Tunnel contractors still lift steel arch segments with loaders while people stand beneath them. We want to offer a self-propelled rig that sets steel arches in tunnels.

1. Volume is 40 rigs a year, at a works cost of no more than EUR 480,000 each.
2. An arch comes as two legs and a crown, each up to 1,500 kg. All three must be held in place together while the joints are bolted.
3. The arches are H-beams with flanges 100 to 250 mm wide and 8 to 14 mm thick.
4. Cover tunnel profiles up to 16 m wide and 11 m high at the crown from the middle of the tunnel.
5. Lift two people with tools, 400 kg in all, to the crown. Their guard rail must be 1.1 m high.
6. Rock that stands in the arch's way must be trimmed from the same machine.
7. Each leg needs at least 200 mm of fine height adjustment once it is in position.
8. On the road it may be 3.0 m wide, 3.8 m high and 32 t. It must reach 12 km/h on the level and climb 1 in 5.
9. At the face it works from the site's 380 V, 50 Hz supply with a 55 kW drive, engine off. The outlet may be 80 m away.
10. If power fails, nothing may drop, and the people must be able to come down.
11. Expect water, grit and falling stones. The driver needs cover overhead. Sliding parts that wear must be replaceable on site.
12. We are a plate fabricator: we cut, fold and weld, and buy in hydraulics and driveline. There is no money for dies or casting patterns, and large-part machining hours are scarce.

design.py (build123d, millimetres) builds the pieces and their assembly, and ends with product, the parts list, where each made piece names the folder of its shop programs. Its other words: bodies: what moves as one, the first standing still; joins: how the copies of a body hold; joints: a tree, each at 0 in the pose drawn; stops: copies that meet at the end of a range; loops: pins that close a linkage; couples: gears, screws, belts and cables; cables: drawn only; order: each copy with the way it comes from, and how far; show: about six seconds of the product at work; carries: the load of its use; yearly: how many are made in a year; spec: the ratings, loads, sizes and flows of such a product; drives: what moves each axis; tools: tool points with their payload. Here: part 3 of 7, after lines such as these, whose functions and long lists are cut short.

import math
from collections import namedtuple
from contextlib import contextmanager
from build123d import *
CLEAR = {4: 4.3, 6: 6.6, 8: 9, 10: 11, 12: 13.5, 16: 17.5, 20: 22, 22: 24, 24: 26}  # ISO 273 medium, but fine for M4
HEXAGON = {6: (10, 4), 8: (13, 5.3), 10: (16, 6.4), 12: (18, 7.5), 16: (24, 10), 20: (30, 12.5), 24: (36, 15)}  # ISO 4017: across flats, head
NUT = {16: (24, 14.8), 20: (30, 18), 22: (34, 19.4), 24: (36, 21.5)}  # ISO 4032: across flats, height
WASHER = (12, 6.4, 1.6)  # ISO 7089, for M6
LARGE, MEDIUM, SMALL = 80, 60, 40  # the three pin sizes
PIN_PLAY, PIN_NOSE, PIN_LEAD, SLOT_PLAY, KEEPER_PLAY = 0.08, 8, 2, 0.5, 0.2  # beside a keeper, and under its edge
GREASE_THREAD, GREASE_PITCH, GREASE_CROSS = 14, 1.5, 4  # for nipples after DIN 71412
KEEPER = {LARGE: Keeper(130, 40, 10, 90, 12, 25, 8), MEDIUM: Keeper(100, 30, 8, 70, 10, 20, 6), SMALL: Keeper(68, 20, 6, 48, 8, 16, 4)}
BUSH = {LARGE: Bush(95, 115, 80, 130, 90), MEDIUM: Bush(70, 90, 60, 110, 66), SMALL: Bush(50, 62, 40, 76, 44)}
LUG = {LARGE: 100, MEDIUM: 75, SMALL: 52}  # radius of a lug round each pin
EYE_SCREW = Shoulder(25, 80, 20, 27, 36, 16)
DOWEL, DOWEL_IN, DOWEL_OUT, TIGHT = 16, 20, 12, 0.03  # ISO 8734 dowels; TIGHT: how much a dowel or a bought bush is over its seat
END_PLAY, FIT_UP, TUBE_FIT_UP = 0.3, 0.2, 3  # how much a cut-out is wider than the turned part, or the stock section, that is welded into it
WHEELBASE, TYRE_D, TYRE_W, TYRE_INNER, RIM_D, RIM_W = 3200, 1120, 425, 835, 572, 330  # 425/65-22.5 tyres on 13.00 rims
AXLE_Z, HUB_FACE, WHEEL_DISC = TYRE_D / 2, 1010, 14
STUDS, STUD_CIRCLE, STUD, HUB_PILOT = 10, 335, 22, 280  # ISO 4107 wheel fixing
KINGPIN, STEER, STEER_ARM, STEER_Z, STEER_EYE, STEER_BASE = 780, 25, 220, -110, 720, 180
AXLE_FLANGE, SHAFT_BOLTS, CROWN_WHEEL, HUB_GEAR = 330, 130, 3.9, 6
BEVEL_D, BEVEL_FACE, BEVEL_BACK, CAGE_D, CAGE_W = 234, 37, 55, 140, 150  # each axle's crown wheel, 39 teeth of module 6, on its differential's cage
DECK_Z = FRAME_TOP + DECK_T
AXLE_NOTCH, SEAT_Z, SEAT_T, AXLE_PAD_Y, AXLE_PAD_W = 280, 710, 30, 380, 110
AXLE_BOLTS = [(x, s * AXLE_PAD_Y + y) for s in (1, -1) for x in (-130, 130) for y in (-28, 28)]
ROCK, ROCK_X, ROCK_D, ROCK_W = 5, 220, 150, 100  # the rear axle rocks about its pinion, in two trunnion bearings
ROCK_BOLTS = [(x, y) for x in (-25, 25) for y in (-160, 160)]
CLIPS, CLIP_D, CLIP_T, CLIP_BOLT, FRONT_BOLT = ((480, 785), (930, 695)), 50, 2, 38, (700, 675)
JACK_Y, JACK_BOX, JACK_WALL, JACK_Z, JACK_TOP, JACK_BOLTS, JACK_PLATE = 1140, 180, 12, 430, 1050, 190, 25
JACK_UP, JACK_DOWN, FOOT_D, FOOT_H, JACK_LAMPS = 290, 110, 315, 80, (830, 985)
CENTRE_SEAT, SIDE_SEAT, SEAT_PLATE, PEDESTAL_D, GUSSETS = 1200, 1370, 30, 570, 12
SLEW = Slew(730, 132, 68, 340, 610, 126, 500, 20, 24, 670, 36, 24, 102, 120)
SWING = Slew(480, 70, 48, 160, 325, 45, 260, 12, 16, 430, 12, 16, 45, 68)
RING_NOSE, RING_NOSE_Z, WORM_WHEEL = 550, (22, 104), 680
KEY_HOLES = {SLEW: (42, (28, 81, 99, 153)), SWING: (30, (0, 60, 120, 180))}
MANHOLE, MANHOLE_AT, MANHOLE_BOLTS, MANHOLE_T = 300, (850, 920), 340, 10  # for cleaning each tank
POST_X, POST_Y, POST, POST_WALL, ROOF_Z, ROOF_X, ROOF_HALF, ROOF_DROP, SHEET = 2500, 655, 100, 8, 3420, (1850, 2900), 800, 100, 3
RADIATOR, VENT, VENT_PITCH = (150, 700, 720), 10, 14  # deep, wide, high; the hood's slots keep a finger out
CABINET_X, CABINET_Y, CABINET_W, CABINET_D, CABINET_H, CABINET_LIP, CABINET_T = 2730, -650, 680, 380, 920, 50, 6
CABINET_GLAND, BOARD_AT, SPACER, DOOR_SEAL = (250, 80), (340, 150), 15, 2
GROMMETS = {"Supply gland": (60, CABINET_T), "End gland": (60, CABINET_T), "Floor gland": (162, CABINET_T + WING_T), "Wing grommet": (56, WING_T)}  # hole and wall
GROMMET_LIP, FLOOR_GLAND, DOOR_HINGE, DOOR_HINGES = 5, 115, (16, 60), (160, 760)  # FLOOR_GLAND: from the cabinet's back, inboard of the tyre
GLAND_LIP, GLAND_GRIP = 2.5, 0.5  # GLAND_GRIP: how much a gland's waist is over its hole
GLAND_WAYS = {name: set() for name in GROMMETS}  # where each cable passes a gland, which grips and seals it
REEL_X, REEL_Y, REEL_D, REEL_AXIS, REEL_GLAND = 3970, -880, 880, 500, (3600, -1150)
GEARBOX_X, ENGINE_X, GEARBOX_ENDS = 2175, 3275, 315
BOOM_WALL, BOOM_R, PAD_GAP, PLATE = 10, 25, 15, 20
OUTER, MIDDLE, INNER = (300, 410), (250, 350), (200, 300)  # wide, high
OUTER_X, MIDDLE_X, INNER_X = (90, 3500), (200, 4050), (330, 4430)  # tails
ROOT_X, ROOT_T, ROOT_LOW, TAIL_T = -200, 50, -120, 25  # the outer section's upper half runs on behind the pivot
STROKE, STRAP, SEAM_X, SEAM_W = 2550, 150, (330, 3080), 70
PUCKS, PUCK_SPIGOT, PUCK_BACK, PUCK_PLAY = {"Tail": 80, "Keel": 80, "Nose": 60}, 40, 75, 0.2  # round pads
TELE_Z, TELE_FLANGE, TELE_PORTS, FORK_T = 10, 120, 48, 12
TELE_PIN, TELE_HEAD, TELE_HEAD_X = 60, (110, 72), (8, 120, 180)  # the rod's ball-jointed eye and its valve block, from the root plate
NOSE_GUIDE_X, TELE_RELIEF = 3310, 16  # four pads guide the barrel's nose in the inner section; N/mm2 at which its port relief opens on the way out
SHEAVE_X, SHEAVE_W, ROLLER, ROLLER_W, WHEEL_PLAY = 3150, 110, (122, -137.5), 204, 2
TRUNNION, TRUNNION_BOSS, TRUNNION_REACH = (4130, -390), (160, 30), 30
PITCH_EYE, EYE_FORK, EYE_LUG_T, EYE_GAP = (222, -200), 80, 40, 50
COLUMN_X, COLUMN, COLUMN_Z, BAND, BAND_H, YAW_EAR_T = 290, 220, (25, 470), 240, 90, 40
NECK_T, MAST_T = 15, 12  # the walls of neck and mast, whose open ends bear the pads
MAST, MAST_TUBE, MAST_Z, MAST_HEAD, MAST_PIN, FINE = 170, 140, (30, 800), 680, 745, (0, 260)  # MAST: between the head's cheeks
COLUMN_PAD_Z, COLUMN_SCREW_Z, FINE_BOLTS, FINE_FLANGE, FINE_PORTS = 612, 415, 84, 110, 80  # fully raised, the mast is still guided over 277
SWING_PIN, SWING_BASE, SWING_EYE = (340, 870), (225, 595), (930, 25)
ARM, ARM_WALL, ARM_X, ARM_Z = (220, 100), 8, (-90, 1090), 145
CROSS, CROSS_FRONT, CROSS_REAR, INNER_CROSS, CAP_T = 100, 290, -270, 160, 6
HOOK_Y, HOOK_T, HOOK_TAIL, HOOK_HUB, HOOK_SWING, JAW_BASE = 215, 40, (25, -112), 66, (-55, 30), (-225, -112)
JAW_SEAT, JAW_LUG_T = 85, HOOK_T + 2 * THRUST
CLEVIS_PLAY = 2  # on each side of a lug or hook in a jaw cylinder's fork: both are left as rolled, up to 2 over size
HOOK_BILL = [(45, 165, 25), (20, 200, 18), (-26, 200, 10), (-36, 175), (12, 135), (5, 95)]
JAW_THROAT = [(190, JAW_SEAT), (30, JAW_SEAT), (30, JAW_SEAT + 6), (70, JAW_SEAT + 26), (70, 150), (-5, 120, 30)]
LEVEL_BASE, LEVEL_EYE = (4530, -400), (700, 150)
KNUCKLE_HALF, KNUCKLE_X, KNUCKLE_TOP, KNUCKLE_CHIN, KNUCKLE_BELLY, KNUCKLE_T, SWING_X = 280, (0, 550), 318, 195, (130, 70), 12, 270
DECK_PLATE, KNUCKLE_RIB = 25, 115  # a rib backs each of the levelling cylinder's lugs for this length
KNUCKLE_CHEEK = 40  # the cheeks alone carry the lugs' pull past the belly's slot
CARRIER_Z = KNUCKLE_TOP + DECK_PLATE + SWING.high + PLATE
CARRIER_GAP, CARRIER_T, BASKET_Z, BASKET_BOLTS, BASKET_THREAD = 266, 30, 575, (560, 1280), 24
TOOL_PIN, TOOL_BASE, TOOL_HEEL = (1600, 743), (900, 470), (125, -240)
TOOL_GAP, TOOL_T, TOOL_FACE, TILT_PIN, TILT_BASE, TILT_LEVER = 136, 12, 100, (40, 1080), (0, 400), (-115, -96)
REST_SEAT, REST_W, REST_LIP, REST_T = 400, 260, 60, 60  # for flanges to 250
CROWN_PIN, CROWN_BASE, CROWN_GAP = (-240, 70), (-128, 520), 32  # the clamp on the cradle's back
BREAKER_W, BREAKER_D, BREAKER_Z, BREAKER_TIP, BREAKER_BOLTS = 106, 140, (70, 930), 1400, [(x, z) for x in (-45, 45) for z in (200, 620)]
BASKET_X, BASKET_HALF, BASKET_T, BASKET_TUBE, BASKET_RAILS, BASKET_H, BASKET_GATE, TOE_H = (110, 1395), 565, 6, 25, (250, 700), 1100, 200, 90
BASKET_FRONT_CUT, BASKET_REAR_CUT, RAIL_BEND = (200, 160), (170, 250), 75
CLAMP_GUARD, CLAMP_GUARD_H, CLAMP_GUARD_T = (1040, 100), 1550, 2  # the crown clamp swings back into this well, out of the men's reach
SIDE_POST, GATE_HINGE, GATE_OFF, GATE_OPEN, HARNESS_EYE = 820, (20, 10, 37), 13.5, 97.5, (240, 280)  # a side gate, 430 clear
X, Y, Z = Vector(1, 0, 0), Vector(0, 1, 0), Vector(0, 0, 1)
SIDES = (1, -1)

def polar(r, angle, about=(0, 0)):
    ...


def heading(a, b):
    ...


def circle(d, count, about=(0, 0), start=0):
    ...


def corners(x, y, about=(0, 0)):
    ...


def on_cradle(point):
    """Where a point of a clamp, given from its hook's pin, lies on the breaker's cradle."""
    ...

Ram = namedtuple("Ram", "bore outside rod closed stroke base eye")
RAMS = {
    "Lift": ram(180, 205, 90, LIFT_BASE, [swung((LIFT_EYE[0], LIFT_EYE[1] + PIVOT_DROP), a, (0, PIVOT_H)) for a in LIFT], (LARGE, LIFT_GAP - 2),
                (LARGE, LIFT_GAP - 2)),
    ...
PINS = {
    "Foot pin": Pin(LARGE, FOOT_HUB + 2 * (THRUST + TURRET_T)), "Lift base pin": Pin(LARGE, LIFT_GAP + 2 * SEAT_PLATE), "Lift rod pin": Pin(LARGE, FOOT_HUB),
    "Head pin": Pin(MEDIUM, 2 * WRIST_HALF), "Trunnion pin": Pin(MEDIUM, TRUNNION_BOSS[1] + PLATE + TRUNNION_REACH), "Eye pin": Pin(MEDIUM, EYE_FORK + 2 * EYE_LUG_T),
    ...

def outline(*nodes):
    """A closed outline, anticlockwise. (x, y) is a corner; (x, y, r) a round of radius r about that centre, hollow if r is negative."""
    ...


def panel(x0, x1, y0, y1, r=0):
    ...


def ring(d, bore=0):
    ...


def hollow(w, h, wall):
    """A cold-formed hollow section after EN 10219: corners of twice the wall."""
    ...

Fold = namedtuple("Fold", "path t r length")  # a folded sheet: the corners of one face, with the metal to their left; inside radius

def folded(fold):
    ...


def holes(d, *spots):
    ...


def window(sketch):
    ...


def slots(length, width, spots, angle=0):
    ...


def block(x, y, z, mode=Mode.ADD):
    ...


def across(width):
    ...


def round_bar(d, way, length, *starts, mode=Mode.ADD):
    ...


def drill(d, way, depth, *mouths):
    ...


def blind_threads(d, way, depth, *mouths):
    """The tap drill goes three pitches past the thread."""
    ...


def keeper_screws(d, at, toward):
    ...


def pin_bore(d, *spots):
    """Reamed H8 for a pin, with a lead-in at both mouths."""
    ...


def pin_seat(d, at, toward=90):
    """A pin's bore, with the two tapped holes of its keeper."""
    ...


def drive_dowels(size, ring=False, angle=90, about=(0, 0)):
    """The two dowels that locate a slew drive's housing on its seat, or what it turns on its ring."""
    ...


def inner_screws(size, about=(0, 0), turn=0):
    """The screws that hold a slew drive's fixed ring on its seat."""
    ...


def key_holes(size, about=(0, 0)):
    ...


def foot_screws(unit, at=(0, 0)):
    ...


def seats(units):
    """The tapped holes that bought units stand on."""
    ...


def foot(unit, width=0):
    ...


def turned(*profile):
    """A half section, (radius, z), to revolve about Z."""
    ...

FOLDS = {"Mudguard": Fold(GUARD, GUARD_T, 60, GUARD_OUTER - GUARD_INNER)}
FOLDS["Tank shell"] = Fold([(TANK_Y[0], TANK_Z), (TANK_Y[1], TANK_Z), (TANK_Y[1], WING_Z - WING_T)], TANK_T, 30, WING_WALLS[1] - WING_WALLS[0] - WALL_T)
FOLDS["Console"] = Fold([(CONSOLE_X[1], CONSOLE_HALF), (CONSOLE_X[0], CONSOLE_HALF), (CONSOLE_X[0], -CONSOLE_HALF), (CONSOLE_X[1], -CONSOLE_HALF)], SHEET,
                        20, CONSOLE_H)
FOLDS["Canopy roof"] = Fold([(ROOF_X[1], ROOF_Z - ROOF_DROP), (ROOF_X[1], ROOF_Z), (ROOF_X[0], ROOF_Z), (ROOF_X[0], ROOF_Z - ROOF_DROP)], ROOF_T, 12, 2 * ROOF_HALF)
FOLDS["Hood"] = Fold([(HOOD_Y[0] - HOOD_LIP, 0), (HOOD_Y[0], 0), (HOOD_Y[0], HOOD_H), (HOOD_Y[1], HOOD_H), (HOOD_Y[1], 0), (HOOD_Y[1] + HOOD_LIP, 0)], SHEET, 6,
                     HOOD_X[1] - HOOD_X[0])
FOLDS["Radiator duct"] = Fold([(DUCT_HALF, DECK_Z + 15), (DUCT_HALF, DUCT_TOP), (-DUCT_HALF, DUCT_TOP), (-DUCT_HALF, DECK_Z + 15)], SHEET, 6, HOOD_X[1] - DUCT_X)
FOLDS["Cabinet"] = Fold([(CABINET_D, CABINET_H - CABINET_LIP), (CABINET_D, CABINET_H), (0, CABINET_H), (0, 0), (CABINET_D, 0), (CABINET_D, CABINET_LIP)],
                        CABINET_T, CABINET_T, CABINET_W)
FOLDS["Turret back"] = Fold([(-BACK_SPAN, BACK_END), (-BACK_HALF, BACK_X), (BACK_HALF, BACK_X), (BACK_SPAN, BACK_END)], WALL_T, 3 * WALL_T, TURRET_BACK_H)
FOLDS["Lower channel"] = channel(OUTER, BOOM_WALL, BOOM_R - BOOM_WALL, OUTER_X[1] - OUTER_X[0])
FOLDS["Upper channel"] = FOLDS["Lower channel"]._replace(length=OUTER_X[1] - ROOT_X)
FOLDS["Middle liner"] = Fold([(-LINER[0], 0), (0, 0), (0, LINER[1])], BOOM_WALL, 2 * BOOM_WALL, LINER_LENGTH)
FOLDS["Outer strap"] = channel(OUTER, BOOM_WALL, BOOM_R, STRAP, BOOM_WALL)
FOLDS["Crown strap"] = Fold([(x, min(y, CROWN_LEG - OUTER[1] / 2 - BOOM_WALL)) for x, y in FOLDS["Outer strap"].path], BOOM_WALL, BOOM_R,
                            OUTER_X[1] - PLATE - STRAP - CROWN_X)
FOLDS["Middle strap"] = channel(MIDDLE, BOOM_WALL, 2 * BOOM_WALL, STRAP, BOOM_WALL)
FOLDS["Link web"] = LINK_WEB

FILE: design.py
def make_swing_lug():
    under = ARM_Z - ARM[1] / 2
    with BuildPart() as lug:
        extrude(outline((SWING_EYE[0] - 130, under), (*SWING_EYE, LUG[SMALL]), (SWING_EYE[0] + 75, under)), PLATE / 2, both=True)
        pin_seat(SMALL, SWING_EYE)
    return lug.part


STUB_ROOT = ARM[0] / 2 + PLATE


def make_cross_beam():
    with BuildPart() as beam:
        extrude(hollow(CROSS, CROSS, ARM_WALL), CROSS_FRONT - CROSS_REAR)
        drill(HOOK_HUB + FIT_UP, -X, CROSS, (CROSS / 2, 0, HOOK_Y - CROSS_REAR))
    return beam.part


def make_front_stub():
    with BuildPart() as stub:
        extrude(hollow(CROSS, CROSS, ARM_WALL), CROSS_FRONT - STUB_ROOT)
        drill(HOOK_HUB + FIT_UP, -X, CROSS, (CROSS / 2, 0, HOOK_Y - STUB_ROOT))
    return stub.part


def make_rear_stub():
    with BuildPart() as stub:
        extrude(hollow(CROSS, CROSS, ARM_WALL), -CROSS_REAR - STUB_ROOT)
    return stub.part


def make_cross_cap():
    with BuildPart() as cap:
        extrude(panel(*across(CROSS), *across(CROSS), 2 * ARM_WALL), CAP_T / 2, both=True)
        holes(10, (0, 0))  # vent
    return cap.part


def make_hook():
    with BuildPart() as hook:
        extrude(outline((*HOOK_TAIL, 26), (52, 0), *HOOK_BILL, (0, 0, 45)), HOOK_T / 2, both=True)
        pin_seat(SMALL, (0, 0))
        pin_bore(EYE_SCREW.d, HOOK_TAIL)
    return hook.part


def make_fixed_jaw():  # seats the arch's flange
    with BuildPart() as jaw:
        extrude(outline((-90, 0), (240, 0), *JAW_THROAT), SEAT_PLATE / 2, both=True)
    return jaw.part


def make_jaw_lug():
    with BuildPart() as lug:
        extrude(outline((*JAW_BASE, 28), (JAW_BASE[0] + 70, 30), (CROSS_REAR, 30)), JAW_LUG_T / 2, both=True)
        pin_bore(EYE_SCREW.d, JAW_BASE)
    return lug.part


# ---------------------------------------------------------------- centre head, tool arm and basket
KNUCKLE_FACE = KNUCKLE_X[1] - PLATE
BELLY = (KNUCKLE_BELLY, (KNUCKLE_FACE, KNUCKLE_CHIN))
KNUCKLE_TILT = (300, 235)


def make_knuckle_deck():
    with BuildPart() as deck:
        extrude(panel(*KNUCKLE_X, *across(2 * KNUCKLE_HALF), 10), DECK_PLATE / 2, both=True)
        holes(SWING.bore, (SWING_X, 0))
        holes(SWING.inner_thread, *inner_screws(SWING, (SWING_X, 0)))
        pin_bore(DOWEL, *drive_dowels(SWING, angle=0, about=(SWING_X, 0)))
    return deck.part


def make_knuckle_cheek():
    with BuildPart() as cheek:
        extrude(outline((0, 0, 85), *BELLY, (KNUCKLE_FACE, KNUCKLE_TOP), (KNUCKLE_X[0], KNUCKLE_TOP)), KNUCKLE_CHEEK / 2, both=True)
        pin_seat(MEDIUM, (0, 0))
    return cheek.part


def make_knuckle_side():
    with BuildPart() as side:
        extrude(outline(*BELLY, (KNUCKLE_FACE, KNUCKLE_TOP), (KNUCKLE_X[0] + 20, KNUCKLE_TOP), (KNUCKLE_X[0] + 20, 200)), KNUCKLE_T / 2, both=True)
        seats({"Inclinometer": KNUCKLE_TILT})
    return side.part


def make_knuckle_front():
    with BuildPart() as front:
        extrude(panel(*across(2 * KNUCKLE_HALF), KNUCKLE_CHIN, KNUCKLE_TOP), PLATE / 2, both=True)
    return front.part


def make_knuckle_rib():  # leads a lug's pull into the belly, and its push into the deck
    rear = KNUCKLE_FACE - KNUCKLE_RIB
    with BuildPart() as rib:
        extrude(outline((rear, KNUCKLE_CHIN - KNUCKLE_RIB * math.tan(math.radians(heading(*BELLY)))), BELLY[1], (KNUCKLE_FACE, KNUCKLE_TOP), (rear, KNUCKLE_TOP)),
                EYE_LUG_T / 2, both=True)
    return rib.part


def make_knuckle_belly():  # meets the front corner to corner, for a weld through its whole thickness
    length = math.dist(*BELLY)
    with BuildPart() as belly:
        extrude(panel(15, length, *across(2 * KNUCKLE_HALF)), PLATE / 2, both=True)
        slots(360, 130, [(length / 2 + 20, 0)], 90)
    return belly.part


def make_level_lug():
    """Its tail runs back under the belly, as far as the rib above it, and takes the pull off the front's lower edge."""
    slope, top = heading(*BELLY), KNUCKLE_TOP + DECK_PLATE - 5
    heel = polar(PLATE, slope - 90, BELLY[1])
    toe = polar(-KNUCKLE_RIB, slope, heel)
    with BuildPart() as lug:
        extrude(outline((KNUCKLE_X[1], KNUCKLE_CHIN), heel, toe, polar(12, slope - 90, toe), (KNUCKLE_X[1] + 45, 164), (*LEVEL_EYE, LUG[MEDIUM] - 5),
                        (KNUCKLE_X[1] + 110, top), (KNUCKLE_X[1], top)), EYE_LUG_T / 2, both=True)
        pin_seat(MEDIUM, LEVEL_EYE)
    return lug.part


def make_swing_plate():
    with BuildPart() as plate:
        extrude(ring(SWING.d, SWING.bore), PLATE / 2, both=True)
        holes(CLEAR[SWING.thread], *circle(SWING.outer, SWING.outer_count))
        holes(KEY_HOLES[SWING][0], *key_holes(SWING))
        pin_bore(DOWEL, *drive_dowels(SWING, ring=True))
    return plate.part


def make_carrier_beam():
    front = BASKET_X[1] + 40
    with BuildPart() as beam:
        extrude(outline((BASKET_X[0], CARRIER_Z), (760, CARRIER_Z), (850, 395), (1380, 560, 165), (*TOOL_PIN, 90), (front, BASKET_Z + 90), (front, BASKET_Z),
                        (BASKET_X[0], BASKET_Z)), CARRIER_T / 2, both=True)
        pin_seat(MEDIUM, TOOL_PIN, -90)
        pin_seat(SMALL, TOOL_BASE)
        blind_threads(12, -Y, BASKET_THREAD, *[(x, BASKET_Z, 0) for x in BASKET_BOLTS])
    return beam.part


CARRIER_TIES = (640, 780)


def make_carrier_tie():
    with BuildPart() as tie:
        extrude(panel(*across(CARRIER_GAP), CARRIER_Z + 5, BASKET_Z - 5), PLATE / 2, both=True)
        holes(70, (0, (CARRIER_Z + BASKET_Z) / 2))  # hose way
    return tie.part


def make_tool_side():
    with BuildPart() as side:
        extrude(outline((*TOOL_HEEL, 55), (TOOL_FACE, 130), (*TILT_PIN, 60), (-25, 920), (-95, 790), (0, 0, 95)), TOOL_T / 2, both=True)
        holes(BUSH[MEDIUM].hub + FIT_UP, (0, 0))
        pin_seat(SMALL, TOOL_HEEL)
        pin_seat(SMALL, TILT_BASE, -90)
        pin_seat(SMALL, TILT_PIN, -90)
    return side.part


TOOL_FRONT, TOOL_BACK, TOOL_SHIN = (130, 940), (110, 480), ((TOOL_HEEL[0] + 38, TOOL_HEEL[1] + 55), (TOOL_FACE - 6, 124))


def make_tool_front():
    with BuildPart() as front:
        extrude(panel(*across(TOOL_GAP), *TOOL_FRONT), BOOM_WALL / 2, both=True)
        slots(220, 50, [(0, 770)], 90)
    return front.part


def make_tool_back():
    with BuildPart() as back:
        extrude(panel(*across(TOOL_GAP), *TOOL_BACK), BOOM_WALL / 2, both=True)
    return back.part


def make_tool_shin():
    with BuildPart() as shin:
        extrude(panel(0, math.dist(*TOOL_SHIN), *across(TOOL_GAP)), BOOM_WALL / 2, both=True)
    return shin.part


def make_arch_rest():  # picks a segment up from the floor, or carries a bundle of tie bars
    lip = TOOL_FACE + REST_W
    with BuildPart() as rest:
        extrude(outline((TOOL_FACE, 140), (lip - 40, REST_SEAT - 40, 80), (lip + 22, REST_SEAT + REST_LIP - 15, 15), (lip, REST_SEAT), (TOOL_FACE, REST_SEAT)),
                REST_T / 2, both=True)
    return rest.part


CROWN_THROAT = [on_cradle((y - HOOK_Y, z + CROSS / 2, *r)) for y, z, *r in reversed(JAW_THROAT)]


def make_cradle_plate():
    """With the breaker laid forward, the plates' backs are the two seats of the crown segment, 520 over the basket's rail and higher than all else."""
    with BuildPart() as plate:
        extrude(outline((*TILT_LEVER, LUG[SMALL]), (0, 0, 52), (BREAKER_D / 2, 130), (BREAKER_D / 2 - 25, 740, 25), (25 - BREAKER_D / 2, 740, 25),
                        *CROWN_THROAT), TOOL_T / 2, both=True)
        holes(BUSH[SMALL].hub + FIT_UP, (0, 0))
        pin_seat(SMALL, TILT_LEVER, 135)
        pin_seat(SMALL, CROWN_PIN)
        pin_seat(SMALL, CROWN_BASE, -90)
        holes(CLEAR[16], *BREAKER_BOLTS)
    return plate.part


def make_crown_hook():
    with BuildPart() as hook:
        extrude(outline((*HOOK_TAIL, 38), (60, 0), *HOOK_BILL, (0, 0, 55)), PLATE / 2, both=True)
        holes(BUSH[SMALL].hub + FIT_UP, (0, 0))
        pin_seat(SMALL, HOOK_TAIL, heading(HOOK_TAIL, (0, 0)))
    return hook.part


def basket_edge(grow, gate=0):
    """One half of the basket's plan, from the front to the rear: the posts' outer faces, or a line that much further out."""
    rear, front, half = BASKET_X[0] - grow, BASKET_X[1] + grow, BASKET_HALF + grow
    (front_x, front_y), (rear_x, rear_y) = BASKET_FRONT_CUT, BASKET_REAR_CUT
    slant = lambda x, y: (grow * math.tan(math.atan2(x, y) / 2), grow * math.tan(math.atan2(y, x) / 2))
    (a, b), (c, d) = slant(front_x, front_y), slant(rear_x, rear_y)
    return [(front, gate), (front, BASKET_HALF - front_y + a), (BASKET_X[1] - front_x + b, half), (BASKET_X[0] + rear_x - d, half),
            (rear, BASKET_HALF - rear_y + c), (rear, 0)]


INSET, CORNER_GAP = BASKET_TUBE / 2, 50
BASKET_POSTS = [(BASKET_X[1] - INSET, BASKET_GATE + INSET), (BASKET_X[1] - INSET, BASKET_HALF - BASKET_FRONT_CUT[1] - CORNER_GAP),
                (BASKET_X[1] - BASKET_FRONT_CUT[0] - CORNER_GAP, BASKET_HALF - INSET), (SIDE_POST, BASKET_HALF - INSET),
                (BASKET_X[0] + BASKET_REAR_CUT[0] + CORNER_GAP, BASKET_HALF - INSET), (BASKET_X[0] + INSET, BASKET_GATE + INSET)]
FOLDS["Toe board"] = Fold(basket_edge(SHEET), SHEET, 6, TOE_H)
GATE_POST, GATE_Y = BASKET_POSTS[4]
GATE_X = GATE_POST + INSET + GATE_OFF
GATE_SPAN = (GATE_HINGE[0] / 2 + 1.5, SIDE_POST - BASKET_TUBE - 5 - GATE_X)
RAILS = {"Basket rail": basket_edge(INSET), "Top rail": basket_edge(-INSET, BASKET_GATE),
         "Front rail": [*basket_edge(INSET)[:3], (SIDE_POST - INSET, BASKET_HALF + INSET)], "Rear rail": [(GATE_POST + INSET, BASKET_HALF + INSET), *basket_edge(INSET)[3:]],
         "Gate": [(GATE_SPAN[0], BASKET_RAILS[0]), (GATE_SPAN[1], BASKET_RAILS[0]), (GATE_SPAN[1], BASKET_RAILS[1]), (GATE_SPAN[0], BASKET_RAILS[1])]}
BASKET_WALL = 3

def make_basket_floor():
    half = basket_edge(10)[1:-1]
    with BuildPart() as floor:
        extrude(outline(*half, *[(x, -y) for x, y in reversed(half)]), BASKET_T / 2, both=True)
        slots(120, 22, [(x, s * y) for s in SIDES for x in range(400, 1300, 210) for y in range(250, 500, 45) if x < 1200 or y < 450], 20)
        holes(CLEAR[12], *[(x, s * (CARRIER_GAP + CARRIER_T) / 2) for x in BASKET_BOLTS for s in SIDES])
        holes(60, (SWING_X, 0))  # cable way
        holes(20, *key_holes(SWING, (SWING_X, 0)))  # for the key's shank
        with BuildSketch(mode=Mode.PRIVATE) as sockets:
            with Locations(*[(x, s * y) for x, y in BASKET_POSTS for s in SIDES]):
                RectangleRounded(BASKET_TUBE + FIT_UP, BASKET_TUBE + FIT_UP, 2 * BASKET_WALL)
        window(sockets.sketch)
    return floor.part


def make_toe_board():
    with BuildPart() as board:
        extrude(folded(FOLDS["Toe board"]), TOE_H)
    return board.part


def make_basket_post():
    with BuildPart() as post:
        extrude(hollow(BASKET_TUBE, BASKET_TUBE, BASKET_WALL), BASKET_T + BASKET_H - BASKET_TUBE)
    return post.part


def make_gate_rail():
    with BuildPart() as rail:
        extrude(hollow(BASKET_TUBE, BASKET_TUBE, BASKET_WALL), BASKET_GATE, both=True)
    return rail.part


def make_gate_stop():  # keeps the gate from opening outward
    with BuildPart() as stop:
        extrude(panel(-INSET - 30, INSET, *across(80), 5), BASKET_T / 2, both=True)
    return stop.part


FOLDS["Clamp guard"] = Fold([(BASKET_X[1] - BASKET_TUBE, CLAMP_GUARD[1]), CLAMP_GUARD, (CLAMP_GUARD[0], 0)], CLAMP_GUARD_T, 2 * CLAMP_GUARD_T, CLAMP_GUARD_H)


def make_clamp_guard():  # one half of the well
    with BuildPart() as guard:
        extrude(folded(FOLDS["Clamp guard"]), CLAMP_GUARD_H)
    return guard.part


def make_rail(name):
    with BuildPart() as rail:
        with BuildLine() as path:
            FilletPolyline(*RAILS[name], radius=RAIL_BEND)
        sweep(Plane(RAILS[name][0], Z, path.line % 0) * hollow(BASKET_TUBE, BASKET_TUBE, BASKET_WALL), path.line)
    return rail.part


PANEL_X = BASKET_X[0] + BASKET_TUBE
FOLDS["Control panel"] = Fold([(PANEL_X + 190, BASKET_H - 130), (PANEL_X + 190, BASKET_H - 30), (PANEL_X, BASKET_H - 30), (PANEL_X, 480)], 6, 6,
                              2 * (BASKET_GATE + BASKET_TUBE))
ON_PANEL = {"Basket controls": (-50, 760), "Stop button": (150, 760)}


def make_control_panel():
    fold = FOLDS["Control panel"]
    with BuildPart() as plate:
        extrude(folded(fold), fold.length)
        drill(6, X, fold.t, *[(PANEL_X, z, fold.length / 2 + y) for unit, at in ON_PANEL.items() for y, z in foot_screws(unit, at)])
    return plate.part


# ---------------------------------------------------------------- bought: screws and cylinders
def make_bolt(d, length):
    flats, high = HEXAGON[d]
    with BuildPart() as bolt:
        with BuildSketch():
            RegularPolygon(flats / 2, 6, major_radius=False)
        extrude(amount=high)
        round_bar(d, -Z, length, (0, 0, 0))
    return bolt.part


def make_cap_screw(d, length):
    with BuildPart() as screw:
        revolve(turned((0, -length), (d / 2, -length), (d / 2, 0), (0.75 * d, 0), (0.75 * d, d), (0, d)), Axis.Z)
        with BuildSketch(Plane.XY.offset(d)):
            RegularPolygon(0.43 * d, 6, major_radius=False)
        extrude(amount=-d / 2, mode=Mode.SUBTRACT)
    return screw.part


def make_stud(d, length):
    with BuildPart() as stud:
        round_bar(d, -Z, length, (0, 0, 0))
    return stud.part


def make_nut(d):
    flats, high = NUT[d]
    with BuildPart() as nut:
        with BuildSketch():
            RegularPolygon(flats / 2, 6, major_radius=False)
            Circle(d / 2, mode=Mode.SUBTRACT)
        extrude(amount=high)
    return nut.part


def make_lock_nut(d):
    flats, high = NUT[d]
    with BuildPart() as nut:
        with BuildSketch():
            RegularPolygon(flats / 2, 6, major_radius=False)
        extrude(amount=high)
        round_bar(0.9 * flats, Z, high + 0.3 * d, (0, 0, 0))
        holes(d, (0, 0))
    return nut.part


def make_washer():
    with BuildPart() as washer:
        extrude(ring(*WASHER[:2]), WASHER[2])
    return washer.part


def make_spacer():
    with BuildPart() as spacer:
        with BuildSketch():
            RegularPolygon(3.5, 6, major_radius=False)
        extrude(amount=SPACER)
        round_bar(4, -Z, 6, (0, 0, 0))
        drill(4, -Z, 9, (0, 0, SPACER))
    return spacer.part


def make_clinch_nut():
    with BuildPart() as nut:
        revolve(turned((3, -0.9), (4.35, -0.9), (4.35, 0), (5.5, 0), (5.5, 4), (3, 4)), Axis.Z)
    return nut.part


def make_door_seal():  # the washers under the door let it be squeezed by a fifth
    with BuildPart() as seal:
        extrude(panel(-CABINET_T, CABINET_W + CABINET_T, CABINET_LIP - 12, CABINET_H - CABINET_LIP + 12), -DOOR_SEAL)
        window(panel(0, CABINET_W, CABINET_LIP - 6, CABINET_H - CABINET_LIP + 6))
    return seal.part


def make_hose_clip():
    with BuildPart() as clip:
        block(across(20), (-CLIP_BOLT - 10, 0), (0, CLIP_T))
        round_bar(CLIP_D, X, 20, (-10, 0, CLIP_D / 2 + CLIP_T / 2))
        drill(CLIP_D - 2 * CLIP_T, X, 20, (-10, 0, CLIP_D / 2 + CLIP_T / 2))
        holes(CLEAR[8], (0, -CLIP_BOLT))
    return clip.part


def make_grommet(name):
    hole, wall = GROMMETS[name]
    with BuildPart() as grommet:
        extrude(ring(hole + 2 * (GLAND_LIP if GLAND_WAYS[name] else GROMMET_LIP), 0 if GLAND_WAYS[name] else hole - 2 * GROMMET_LIP), wall / 2 + 3, both=True)
        extrude(ring(2 * hole, hole + GLAND_GRIP * bool(GLAND_WAYS[name])), wall / 2, both=True, mode=Mode.SUBTRACT)
        for d, *spot in sorted(GLAND_WAYS[name]):
            holes(d, tuple(spot))
    return grommet.part


def make_hinge_pin(d, pin, high, reach, tab):
    """The fixed half of a weld-on hinge, below z = 0; its tab reaches so far toward -y."""
    with BuildPart() as half:
        round_bar(d, -Z, high, (0, 0, -END_PLAY))
        block(tab, (-reach, 0), (-END_PLAY - high, -END_PLAY))
        round_bar(pin - PIN_PLAY, Z, 2 * pin + END_PLAY, (0, 0, -END_PLAY))
    return half.part


def make_hinge_eye(d, pin, high, reach, wide):
    """The moving half; its tab reaches so far toward +y."""
    with BuildPart() as half:
        round_bar(d, Z, high, (0, 0, 0))
        block(across(wide), (pin / 2 + 2, reach), (0, high))
        drill(pin, Z, 2 * pin + 1, (0, 0, 0))
    return half.part


def make_tank_cover():
    with BuildPart() as cover:
        extrude(ring(MANHOLE_BOLTS + 40), MANHOLE_T)
        holes(CLEAR[10], *circle(MANHOLE_BOLTS, 8))
    return cover.part


def make_shoulder_screw(size):
    r, shoulder = (size.d - PIN_PLAY) / 2, size.length + END_PLAY
    with BuildPart() as screw:
        revolve(turned((0, -size.reach), (size.thread / 2, -size.reach), (size.thread / 2, 0), (r, 0), (r, shoulder), (size.head / 2, shoulder),
                       (size.head / 2, shoulder + size.high), (0, shoulder + size.high)), Axis.Z)
        with BuildSketch(Plane.XY.offset(shoulder + size.high)):
            RegularPolygon(size.d / 4, 6, major_radius=False)
        extrude(amount=-size.high / 2, mode=Mode.SUBTRACT)
    return screw.part


def cylinder_tube(bore, outside, rod, bottom, stroke, piston, gland):
    """A barrel along z whose piston starts at bottom."""
    top = bottom + stroke + piston
    return turned((0, bottom - piston / 2), (outside / 2, bottom - piston / 2), (outside / 2, top), (outside / 2 + 4, top), (outside / 2 + 4, top + gland),
                  (rod / 2 + 0.1, top + gland), (rod / 2 + 0.1, top), (bore / 2, top), (bore / 2, bottom), (0, bottom))


def piston_rod(bore, rod, bottom, piston, tip):
    return turned((0, bottom), (bore / 2 - 0.1, bottom), (bore / 2 - 0.1, bottom + piston), (rod / 2, bottom + piston), (rod / 2, tip), (0, tip))


def ram_layout(name):
    """Piston and gland lengths, and where the piston stands when the cylinder is closed. The pitch cylinder hangs on trunnions near its gland."""
    size = RAMS[name]
    piston, gland = round(0.4 * size.bore), round(0.35 * size.bore)
    neck = 210 if name == "Pitch" else max(0.9 * size.eye[0] + 20, size.closed - size.stroke - piston - gland - 0.9 * size.base[0] - piston / 2 - 30)
    return piston, gland, size.closed - round(min(neck, 210 if name == "Pitch" else 150)) - gland - piston - size.stroke


def ram_port(name):
    """Where a cylinder's holding valve sits, from the base pin: its height over the axis and its place along it."""
    return RAMS[name].outside / 2 + (0.25 if name == "Level" else 0.45) * RAMS[name].bore, ram_layout(name)[2] + (0.65
            if name in ("Swing", "Lift") else 0.3) * RAMS[name].stroke


def clevis(eye, gap, at, throat, root):
    """A forked end whose pin lies at that z; throat and root are the z of the fork's floor and of its back."""
    pin, width = eye
    round_bar(1.9 * pin, X, width, (-width / 2, 0, at))
    block(across(width), across(1.3 * pin), sorted((at, root)))
    block(across(gap + 2 * CLEVIS_PLAY), across(2 * pin), sorted((throat, 2 * at - throat)), Mode.SUBTRACT)
    drill(pin, X, width, (-width / 2, 0, at))


def make_barrel(name):
    size, (piston, gland, bottom), (high, along) = RAMS[name], ram_layout(name), ram_port(name)
    pin, width = size.base
    with BuildPart() as barrel:
        block(across(0.6 * size.bore), (size.bore / 2 + 1, high), (along - 0.6 * size.bore, along + 0.6 * size.bore))  # holding valve
        revolve(cylinder_tube(size.bore, size.outside, size.rod, bottom, size.stroke, piston, gland), Axis.Z)
        if name == "Pitch":
            for s in SIDES:
                round_bar(1.6 * pin, X * s, width / 2 - size.bore / 2 - 1, (s * (size.bore / 2 + 1), 0, 0))
                drill(pin, -X * s, TRUNNION_REACH, (s * width / 2, 0, 0))
        elif name == "Jaw":
            clevis(size.base, JAW_LUG_T, 0, 42, bottom - piston / 2)
        else:
            round_bar(1.8 * pin, X, width, (-width / 2, 0, 0))
            block(across(min(width, 0.7 * size.bore)), across(1.2 * pin), (0, bottom - piston / 2))
            drill(pin, X, width, (-width / 2, 0, 0))
    return barrel.part


def make_rod(name):
    size, (piston, _, bottom) = RAMS[name], ram_layout(name)
    pin, width = size.eye
    with BuildPart() as rod:
        revolve(piston_rod(size.bore, size.rod, bottom, piston, size.closed - 0.6 * pin), Axis.Z)
        if name == "Jaw":
            clevis(size.eye, HOOK_T, size.closed, size.closed - 72, size.closed - 88)
        else:
            round_bar(1.8 * pin, X, width, (-width / 2, 0, size.closed))
            drill(pin, X, width, (-width / 2, 0, size.closed))
    return rod.part


TELE, FINE_RAM, JACK = Ram(110, 130, 70, 0, STROKE, 0, 0), Ram(63, 78, 36, 0, FINE[1] - FINE[0], 0, 0), Ram(110, 130, 80, 0, JACK_UP + JACK_DOWN, 0, 0)
PISTON, GLAND, FLANGE = 50, 40, 25
SHEAVE_KEEPER = [(PINS["Sheave pin"].grip / 2, y, z) for z, y in keeper_screws(MEDIUM, (SHEAVE_X - MIDDLE_X[0], 0), 180)]


NOSE_GUIDE = [side - 2 * (BOOM_WALL + PAD_GAP) for side in INNER]  # over the seats of its pads


def make_telescope_barrel():  # z runs along the boom from the middle section's tail
    nose, cheek, arm = STROKE + PISTON + GLAND + PISTON / 2, (SHEAVE_W + WHEEL_PLAY) / 2, PUCKS["Nose"]
    sheave, guide = SHEAVE_X - MIDDLE_X[0], NOSE_GUIDE_X - MIDDLE_X[0]
    with BuildPart() as barrel:
        revolve(Pos(0, 0, GLAND + STROKE + PISTON) * Rot(180, 0, 0) * cylinder_tube(TELE.bore, TELE.outside, TELE.rod, 0, STROKE, PISTON, GLAND), Axis.Z)
        extrude(panel(*across(TELE_FLANGE + 32), *across(TELE_FLANGE + 32), 16) - ring(TELE.outside), FLANGE)
        block(across(2 * (cheek + FORK_T)), across(110), (nose - 10, guide))  # the sheave's fork
        block(across(2 * cheek), across(110), (nose + FLANGE, guide), Mode.SUBTRACT)
        block(across(NOSE_GUIDE[0]), across(110), (guide - arm / 2, guide + arm / 2))  # the nose guide, a cross
        block(across(arm), [y - TELE_Z for y in across(NOSE_GUIDE[1])], (guide - arm / 2, guide + arm / 2))
        for way in (X, -X, Y, -Y):
            drill(PUCK_SPIGOT, -way, BOOM_WALL, Vector(0, -TELE_Z, guide) + way * NOSE_GUIDE[way.Y != 0] / 2)
        drill(16, Z, FLANGE, *[(x, y, 0) for x, y in corners(TELE_FLANGE, TELE_FLANGE)])
        drill(MEDIUM, X, 2 * (cheek + FORK_T), (-cheek - FORK_T, 0, sheave))
        drill(KEEPER[MEDIUM].thread, -X, FORK_T, *SHEAVE_KEEPER)
    return barrel.part


def make_telescope_rod():  # z from the root plate
    end, (ports, eye, neck) = MIDDLE_X[0] - ROOT_X + GLAND + STROKE + PISTON, TELE_HEAD_X
    with BuildPart() as rod:
        revolve(Pos(0, 0, end) * Rot(180, 0, 0) * piston_rod(TELE.bore, TELE.rod, 0, PISTON, end - neck), Axis.Z)
        extrude(Pos(0, 0, eye) * panel(*across(TELE_HEAD[0]), *across(TELE_HEAD[1]), 12), neck - eye)  # valve block
        block(across(TELE_HEAD[0]), across(EYE_GAP - 2), (ports, eye))
        drill(SMALL, Y, EYE_GAP, (0, -EYE_GAP / 2, TELE_PIN))
    return rod.part


def make_mast_barrel():
    with BuildPart() as barrel:
        revolve(cylinder_tube(FINE_RAM.bore, FINE_RAM.outside, FINE_RAM.rod, PISTON, FINE_RAM.stroke, PISTON, GLAND), Axis.Z)
        extrude(panel(*across(FINE_FLANGE), *across(FINE_FLANGE), 12), FLANGE)
        drill(12, Z, FLANGE, *[(x, y, 0) for x, y in corners(FINE_BOLTS, FINE_BOLTS)])
    return barrel.part


def make_mast_rod():
    eye, width = MAST_PIN - COLUMN_Z[0], MAST_TUBE - 2 * MAST_T - 30
    with BuildPart() as rod:
        revolve(piston_rod(FINE_RAM.bore, FINE_RAM.rod, PISTON - FINE[0], PISTON, eye - 25), Axis.Z)
        round_bar(1.8 * SMALL, X, width, (-width / 2, 0, eye))
        drill(SMALL, X, width, (-width / 2, 0, eye))
    return rod.part


JACK_FACE = JACK_Z - JACK_PLATE


def make_jack_barrel():  # z runs down from its flange
    with BuildPart() as barrel:
        revolve(cylinder_tube(JACK.bore, JACK.outside, JACK.rod, -JACK.stroke - PISTON, JACK.stroke, PISTON, FLANGE), Axis.Z)
        extrude(panel(*across(JACK_BOLTS + 50), *across(JACK_BOLTS + 50), 20) - ring(JACK.outside), FLANGE)
        round_bar(50, -Z, 130, (0, 0, -JACK.stroke - 1.5 * PISTON))  # holding valve
        drill(CLEAR[20], Z, FLANGE, *[(x, y, 0) for x, y in corners(JACK_BOLTS, JACK_BOLTS)])
    return barrel.part


def make_jack_rod():
    with BuildPart() as rod:
        revolve(piston_rod(JACK.bore, JACK.rod, -JACK_DOWN - PISTON, PISTON, JACK_FACE - FOOT_H), Axis.Z)
        drill(24, -Z, 50, (0, 0, JACK_FACE - FOOT_H))
    return rod.part


def make_jack_foot():
    with BuildPart() as pad:
        revolve(turned((0, 0), (FOOT_D / 2, 0), (FOOT_D / 2, 14), (110, 42), (55, 60), (50, FOOT_H), (12, FOOT_H), (12, FOOT_H + 40), (0, FOOT_H + 40)), Axis.Z)
    return pad.part


# ---------------------------------------------------------------- bought: slew drives, axles and driveline
def ring_nose(play=0):
    """The half section of what turns inside a turret's slew drive: the nose with its rollers, and the worm wheel. With play, the room for it."""
    tip, lip, wheel, low, high = RING_NOSE / 2 - play, SLEW.fixed_d / 2 + RUNNING - play, WORM_WHEEL / 2 + play, RING_NOSE_Z[0] - play, RING_NOSE_Z[1] + play
    return turned((tip, low), (wheel, low), (wheel, SLEW.high), (lip, SLEW.high), (lip, high), (tip, high))


def make_slew_housing(size, motor):
    r, floor, race = size.d / 2, size.high - size.ring - 2, size.fixed_d / 2
    worm = r + size.worm / 2 + 3
    with BuildPart() as housing:
        revolve(turned((size.bore / 2, 0), (r - 15, 0), (r - 15, floor), (race, floor), (race, size.fixed_h), (size.bore / 2, size.fixed_h)), Axis.Z)
        block(across(0.5 * size.d), (r - 60, worm), (0, floor))
        round_bar(size.worm, X, size.d, (-r, worm, size.worm / 2))
        round_bar(0.8 * size.worm, X * motor, size.worm * 1.2, (motor * r, worm, size.worm / 2))  # orbital motor and brake
        if size is SWING:
            mirror(about=Plane.XZ)  # the second worm
        else:
            revolve(ring_nose(RUNNING), Axis.Z, mode=Mode.SUBTRACT)
            drill(1.5 * size.inner_thread + 2, Z, size.fixed_h, *[(x, y, size.grip) for x, y in inner_screws(size)])
        round_bar(0.5 * size.worm, -X * motor, size.worm / 3, (-motor * r, worm, size.worm / 2))  # encoder
        holes(CLEAR[size.inner_thread], *inner_screws(size))
        drill(DOWEL + 2 * TIGHT, Z, DOWEL_OUT + 2, *drive_dowels(size))
    return housing.part


def make_slew_ring(size):
    race, under = size.fixed_d / 2 + RUNNING, size.high - size.ring
    with BuildPart() as gear:
        revolve(turned((race, under), (size.d / 2, under), (size.d / 2, size.high), (race, size.high)), Axis.Z)
        if size is SLEW:
            revolve(ring_nose(), Axis.Z)
            for x, y in circle(size.d, 4, start=45):  # grease ports
                drill(GREASE_THREAD, -Vector(x, y), 10, (x, y, under + size.ring / 2))
        drill(size.thread, -Z, 2 * size.thread, *[(x, y, size.high) for x, y in circle(size.outer, size.outer_count)])
        drill(DOWEL + 2 * TIGHT, -Z, DOWEL_OUT + 2, *[(x, y, size.high) for x, y in drive_dowels(size, ring=True)])
    return gear.part


def axle_beam(half, differential, pad):
    """Beam, differential, pinion housing toward +x, and two pads that stand so high over its axis."""
    block(across(160), across(2 * half), across(160))
    round_bar(differential, Y, 300, (0, -150, 0))
    round_bar(ROCK_D, X, AXLE_FLANGE - FLANGE - 1, (0, 0, 0))
    for s in SIDES:
        block(across(160), [s * AXLE_PAD_Y + y for y in across(AXLE_PAD_W)], (0, pad))
    drill(PINION_D + RUNNING, X, AXLE_FLANGE, (0, 0, 0))


SPINDLE, SPINDLE_END, BALL_STUD, HALF_SHAFT, PINION_D, RUNNING = 900, 980, 30, 50, 70, 0.2
AXLE_SEAT, AXLE_FOOT = SEAT_Z - AXLE_Z, 35


def shaft_flange(face, way):
    """The coupling flange of a shaft along x."""
    round_bar(170, -X * way, FLANGE, (face, 0, 0))
    drill(12, -X * way, 22, *[(face, y, z) for y, z in circle(SHAFT_BOLTS, 4, start=45)])


def crown_wheel(play=0):
    """The half section of a differential's cage with its crown wheel, whose teeth are drawn as their pitch cone. With play, the room for it."""
    cage, half, rim, back = CAGE_D / 2 + play, CAGE_W / 2 + play, BEVEL_D / 2 + play, BEVEL_BACK + play
    cone = [(r, r / CROWN_WHEEL + RUNNING - 2 * play) for r in (cage, rim)]
    return turned((0, -half), (cage, -half), *cone, (rim, back), (cage, back), (cage, half), (0, half))


def crown_wheel_room():
    revolve(Rot(-90, 0, 0) * crown_wheel(WHEEL_PLAY), Axis.Y, mode=Mode.SUBTRACT)


def make_axle_pinion():  # its teeth are drawn as their pitch cone
    toe, heel, r = BEVEL_D / 2 - BEVEL_FACE, BEVEL_D / 2 + WHEEL_PLAY, PINION_D / 2
    with BuildPart() as pinion:
        revolve(outline((toe, 0), (AXLE_FLANGE, 0), (AXLE_FLANGE, r), (heel, r), (heel, heel / CROWN_WHEEL), (toe, toe / CROWN_WHEEL)), Axis.X)
        shaft_flange(AXLE_FLANGE, 1)
    return pinion.part


def make_front_half_shafts():  # with the differential, and a ball joint on each kingpin
    r = HALF_SHAFT / 2
    with BuildPart() as shafts:
        revolve(turned((0, -KINGPIN - r), (r / 2, -KINGPIN - 0.85 * r), (r, -KINGPIN), (r, KINGPIN), (r / 2, KINGPIN + 0.85 * r), (0, KINGPIN + r)), Axis.Z)
        revolve(crown_wheel(), Axis.Z)
    return shafts.part


def make_rear_half_shafts():  # with the differential
    with BuildPart() as shafts:
        round_bar(HALF_SHAFT, Z, 2 * SPINDLE_END, (0, 0, -SPINDLE_END))
        revolve(crown_wheel(), Axis.Z)
    return shafts.part


def make_front_axle():
    with BuildPart() as axle:
        axle_beam(KINGPIN - 100, 290, AXLE_SEAT)
        for s in SIDES:
            block(across(330), [s * AXLE_PAD_Y + y for y in across(AXLE_PAD_W)], (AXLE_SEAT - AXLE_FOOT, AXLE_SEAT))
            block(across(110), sorted((s * (KINGPIN - 160), s * (KINGPIN - 100))), across(270))
            for z in (-135, 91):
                block(across(110), sorted((s * (KINGPIN - 110), s * KINGPIN)), (z, z + 44))
                round_bar(110, Z, 44, (0, s * KINGPIN, z))
            round_bar(50, Z, 100, (0, s * KINGPIN, -135), (0, s * KINGPIN, 35))
        block((-80, 0), (STEER_BASE - 30, STEER_BASE + 30), (STEER_Z - 50, 0))
        block((-STEER_ARM - 30, 0), (STEER_BASE - 30, STEER_BASE + 30), (STEER_Z - 50, STEER_Z - 21))
        round_bar(BALL_STUD - 0.1, Z, 42, (-STEER_ARM, STEER_BASE, STEER_Z - 21))
        round_bar(44, Z, 10, (-STEER_ARM, STEER_BASE, STEER_Z + 21))
        drill(HALF_SHAFT + RUNNING, Y, 2 * KINGPIN, (0, -KINGPIN, 0))
        crown_wheel_room()
        drill(CLEAR[20], -Z, AXLE_FOOT, *[(x, y, AXLE_SEAT) for x, y in AXLE_BOLTS])
        drill(DOWEL + 2 * TIGHT, -Z, DOWEL_OUT + 2, *[(0, s * AXLE_PAD_Y, AXLE_SEAT) for s in SIDES])
    return axle.part


def make_steering_knuckle():
    inward = STEER_EYE - KINGPIN
    with BuildPart() as knuckle:
        round_bar(160, Z, 180, (0, 0, -90))
        round_bar(150, Y, SPINDLE - KINGPIN, (0, 0, 0))
        round_bar(100, Y, SPINDLE_END - SPINDLE, (0, SPINDLE - KINGPIN, 0))
        block(across(240), (0, 50), (-60, 0))
        for s in SIDES:
            block(sorted((s * 78, s * 120)), (0, 50), (STEER_Z - 50, 0))
            extrude(Pos(0, 0, STEER_Z - 50) * outline((s * 105, 22, 26), (s * STEER_ARM, inward, 26)), 29, dir=Z)
            round_bar(BALL_STUD - 0.1, Z, 42, (s * STEER_ARM, inward, STEER_Z - 21))
            round_bar(44, Z, 10, (s * STEER_ARM, inward, STEER_Z + 21))
        drill(50.1, Z, 180, (0, 0, -90))
        block(across(170), (-90, 0), across(60), Mode.SUBTRACT)  # room for the half shaft
        drill(HALF_SHAFT + 10, Y, SPINDLE_END - KINGPIN, (0, 0, 0))
    return knuckle.part


def make_tie_rod():
    with BuildPart() as rod:
        round_bar(38, Y, 2 * STEER_EYE, (0, -STEER_EYE, 0))
        round_bar(56, Z, 40, *[(0, s * STEER_EYE, -20) for s in SIDES])
        holes(BALL_STUD, *corners(0, 2 * STEER_EYE))
    return rod.part


def make_trunnion_bearing():
    with BuildPart() as bearing:
        extrude(Plane.YZ * outline((0, 0, 115), (115, AXLE_SEAT), (-115, AXLE_SEAT)), ROCK_W / 2, both=True)
        block(across(ROCK_W), across(400), (AXLE_SEAT - AXLE_FOOT, AXLE_SEAT))
        drill(ROCK_D + RUNNING, X, ROCK_W, (-ROCK_W / 2, 0, 0))
        drill(CLEAR[20], -Z, AXLE_FOOT, *[(x, y, AXLE_SEAT) for x, y in ROCK_BOLTS])
        drill(DOWEL + 2 * TIGHT, -Z, DOWEL_OUT + 2, (0, 0, AXLE_SEAT))
    return bearing.part


def make_rear_axle():  # its pads are the stops of its rocking
    rise, shoulder = (AXLE_PAD_Y + AXLE_PAD_W / 2) * math.sin(math.radians(ROCK)), ROCK_X - ROCK_W / 2 - END_PLAY
    with BuildPart() as axle:
        axle_beam(KINGPIN, 260, (AXLE_SEAT - rise) / math.cos(math.radians(ROCK)))
        round_bar(ROCK_D, -X, ROCK_X + ROCK_W / 2, (0, 0, 0))
        round_bar(ROCK_D + 40, X, 2 * shoulder, (-shoulder, 0, 0))
        round_bar(150, Y, 2 * SPINDLE, (0, -SPINDLE, 0))
        round_bar(100, Y, 2 * SPINDLE_END, (0, -SPINDLE_END, 0))
        drill(HALF_SHAFT + RUNNING, Y, 2 * SPINDLE_END, (0, -SPINDLE_END, 0))
        drill(PINION_D + RUNNING, X, AXLE_FLANGE, (0, 0, 0))
        crown_wheel_room()
    return axle.part


def make_wheel_hub(steered):  # z runs outward from the wheel's face; planetary gear and brake inside
    back, floor = SPINDLE + 1 - HUB_FACE, SPINDLE_END + 1 - HUB_FACE
    with BuildPart() as hub:
        revolve(turned((50.1, back), (200, back), (200, 0), (HUB_PILOT / 2 - 0.2, 0), (HUB_PILOT / 2 - 0.2, 110), (110, 140), (0, 140), (0, floor),
                       (50.1, floor)), Axis.Z)
        if steered:
            round_bar(40, -Z, SPINDLE_END + 1 - KINGPIN - HALF_SHAFT / 2 - RUNNING, (0, 0, floor))
        round_bar(STUD, Z, 45, *[(x, y, 0) for x, y in circle(STUD_CIRCLE, STUDS)])
    return hub.part


def make_rim():
    r, (inner, outer) = RIM_D / 2, [TYRE_INNER + TYRE_W / 2 - HUB_FACE + side for side in across(RIM_W)]
    with BuildPart() as rim:
        revolve(turned((HUB_PILOT / 2, 0), (r - 10, 0), (r - 10, inner - 12), (r + 35, inner - 12), (r + 35, inner), (r, inner), (r, outer), (r + 35, outer),
                       (r + 35, outer + 12),
                       (r - 10, outer + 12), (r - 10, WHEEL_DISC), (HUB_PILOT / 2, WHEEL_DISC)), Axis.Z)
        holes(CLEAR[STUD], *circle(STUD_CIRCLE, STUDS))
    return rim.part


def make_tyre():
    r, bead, half = TYRE_D / 2, RIM_D / 2, TYRE_W / 2
    with BuildPart() as tyre:
        wall = [(bead, RIM_W / 2), (bead + 36, RIM_W / 2), (bead + 110, half), (r - 50, half - 3), (r - 14, half - 16), (r, half - 50)]
        revolve(turned(*[(x, -z) for x, z in wall], *reversed(wall)), Axis.Z)
        for s in SIDES:
            with Locations((0, 0, s * (half / 2 + 20))):
                with PolarLocations(r, 20, start_angle=9 + 4.5 * s):
                    Box(44, 40, half, mode=Mode.SUBTRACT)
    return tyre.part


def make_propeller_shaft(length):
    half = [(85, 0), (85, 13), (48, 13), (48, 110), (38, 125)]
    with BuildPart() as shaft:
        revolve(turned((0, 0), *half, *[(r, length - z) for r, z in reversed(half)], (0, length)), Axis.Z)
        holes(CLEAR[12], *circle(SHAFT_BOLTS, 4, start=45))
    return shaft.part


SHAFTS = {"Front shaft": (AXLE_FLANGE, GEARBOX_X - GEARBOX_ENDS), "Rear shaft": (GEARBOX_X + GEARBOX_ENDS, WHEELBASE - AXLE_FLANGE)}
BELL = (ENGINE_X - GEARBOX_X) / 2 + 75  # from the gearbox's middle to the flywheel face


def make_gearbox():  # power-shift, with converter and drop box
    output = AXLE_Z - DECK_Z
    with BuildPart() as gearbox:
        foot("Gearbox")
        extrude(Plane.YZ * outline((0, output, 130), (0, 0, 235)), GEARBOX_ENDS - FLANGE - 1, both=True)
        round_bar(440, X, BELL, (0, 0, 10))
        drill(PINION_D + RUNNING, X, 2 * GEARBOX_ENDS, (-GEARBOX_ENDS, 0, output))
    return gearbox.part


def make_gearbox_output():
    with BuildPart() as output:
        round_bar(PINION_D, X, 2 * GEARBOX_ENDS, (-GEARBOX_ENDS, 0, 0))
        for s in SIDES:
            shaft_flange(s * GEARBOX_ENDS, s)
    return output.part


def make_diesel_engine():
    flywheel = BELL + GEARBOX_X - ENGINE_X
    with BuildPart() as engine:
        foot("Diesel engine")
        block((-360, 440), across(300), (-230, 0))  # sump
        block((-380, 460), across(420), (0, 430))
        block((-350, 430), across(260), (430, 600))  # head
        round_bar(460, X, 100, (flywheel, 0, 10))
        round_bar(200, X, 560, (-280, -215, 620))  # exhaust cleaner
        round_bar(200, X, 400, (-200, 215, 620))  # air cleaner
        round_bar(130, X, 200, (230, 255, 280))  # alternator
        round_bar(80, X, 120, (460, 0, 330))
        round_bar(520, X, 50, (580, 0, 330))  # fan
    return engine.part


def make_radiator():
    with BuildPart() as radiator:
        foot("Radiator")
        block(across(RADIATOR[0]), across(RADIATOR[1]), (0, RADIATOR[2]))
        round_bar(60, Z, 40, (0, 0, RADIATOR[2]))
    return radiator.part


def make_motor_pump():
    with BuildPart() as unit:
        foot("Motor pump")
        block(across(360), across(260), (0, 100))
        round_bar(420, X, 760, (-380, 0, 250))
        block((-100, 100), across(200), (440, 540))  # terminal box
        round_bar(300, -X, 160, (-380, 0, 250))
        block((-760, -540), across(220), (140, 360))  # load-sensing pump with its dump valve
    return unit.part


def make_oil_cooler():
    with BuildPart() as cooler:
        foot("Oil cooler")
        block((0, 80), across(420), (0, 540))
        round_bar(340, -X, 80, (0, 0, 300))
    return cooler.part


def make_return_filter():
    with BuildPart() as unit:
        foot("Return filter")
        round_bar(160, Z, 110, (0, 0, 0))
        round_bar(120, -Z, 420, (0, 0, 0))
    return unit.part


def make_suction_pipe():
    with BuildPart() as pipe:
        foot("Suction pipe")
        round_bar(64, Z, 720, (0, 0, -620))
        round_bar(50, X, 80, (0, 0, 70))
    return pipe.part


def make_emergency_pump():
    with BuildPart() as unit:
        foot("Emergency pump")
        block((-105, 25), across(100), (0, 120))  # pump block, with relief and check valves
        round_bar(110, X, 85, (25, 0, 68))  # motor
        round_bar(40, Z, 50, (-65, 0, 120))  # hand pump
        round_bar(16, X, 210, (-65, 0, 160))
        round_bar(30, Y, 15, (-40, 50, 80))  # key switch
        round_bar(24, -Z, 600, (0, 0, 0))  # suction pipe
    return unit.part


def make_fuel_filler():
    with BuildPart() as filler:
        foot("Fuel filler")
        round_bar(85, Z, 70, (0, 0, 0))
        round_bar(105, Z, 30, (0, 0, 70))
    return filler.part


def make_battery():
    with BuildPart() as battery:
        foot("Battery")
        block(across(520), across(450), (0, 240))
        round_bar(20, Z, 20, *[(220, s * 150, 240) for s in SIDES])
    return battery.part


def make_brake_accumulators():
    with BuildPart() as unit:
        foot("Brake accumulators")
        block(across(220), across(80), (0, 70))  # charging valve
        for s in SIDES:
            round_bar(105, Z, 180, (s * 55, 0, 70))
    return unit.part


def make_pedal(unit, high):
    with BuildPart() as pedal:
        foot(unit)
        block((-70, 30), across(50), (0, high))
        extrude(Plane.XZ * outline((60, 20, 8), (-70, high + 60, 8)), 24, both=True)
        block((20, 68), across(30), (0, 24))
    return pedal.part

def make_reel_stand():
    with BuildPart() as stand:
        foot("Reel stand")
        for s in SIDES:
            extrude(Plane.XZ.offset(s * 175) * outline((-240, 0), (240, 0), (0, REEL_AXIS, 70)), 10, both=True)
        round_bar(70, Y, 370, (0, -185, REEL_AXIS))
        round_bar(180, Y, 50, (0, 185, REEL_AXIS))  # slip rings
        round_bar(110, -Y, 90, (0, -185, REEL_AXIS))  # hydraulic motor
    return stand.part


def make_reel_drum():  # with its 100 m of cable
    r = REEL_D / 2
    with BuildPart() as drum:
        revolve(turned((35.1, -164), (r, -164), (r, -150), (r - 60, -150), (r - 60, 150), (r, 150), (r, 164), (35.1, 164)), Axis.Z)
    return drum.part
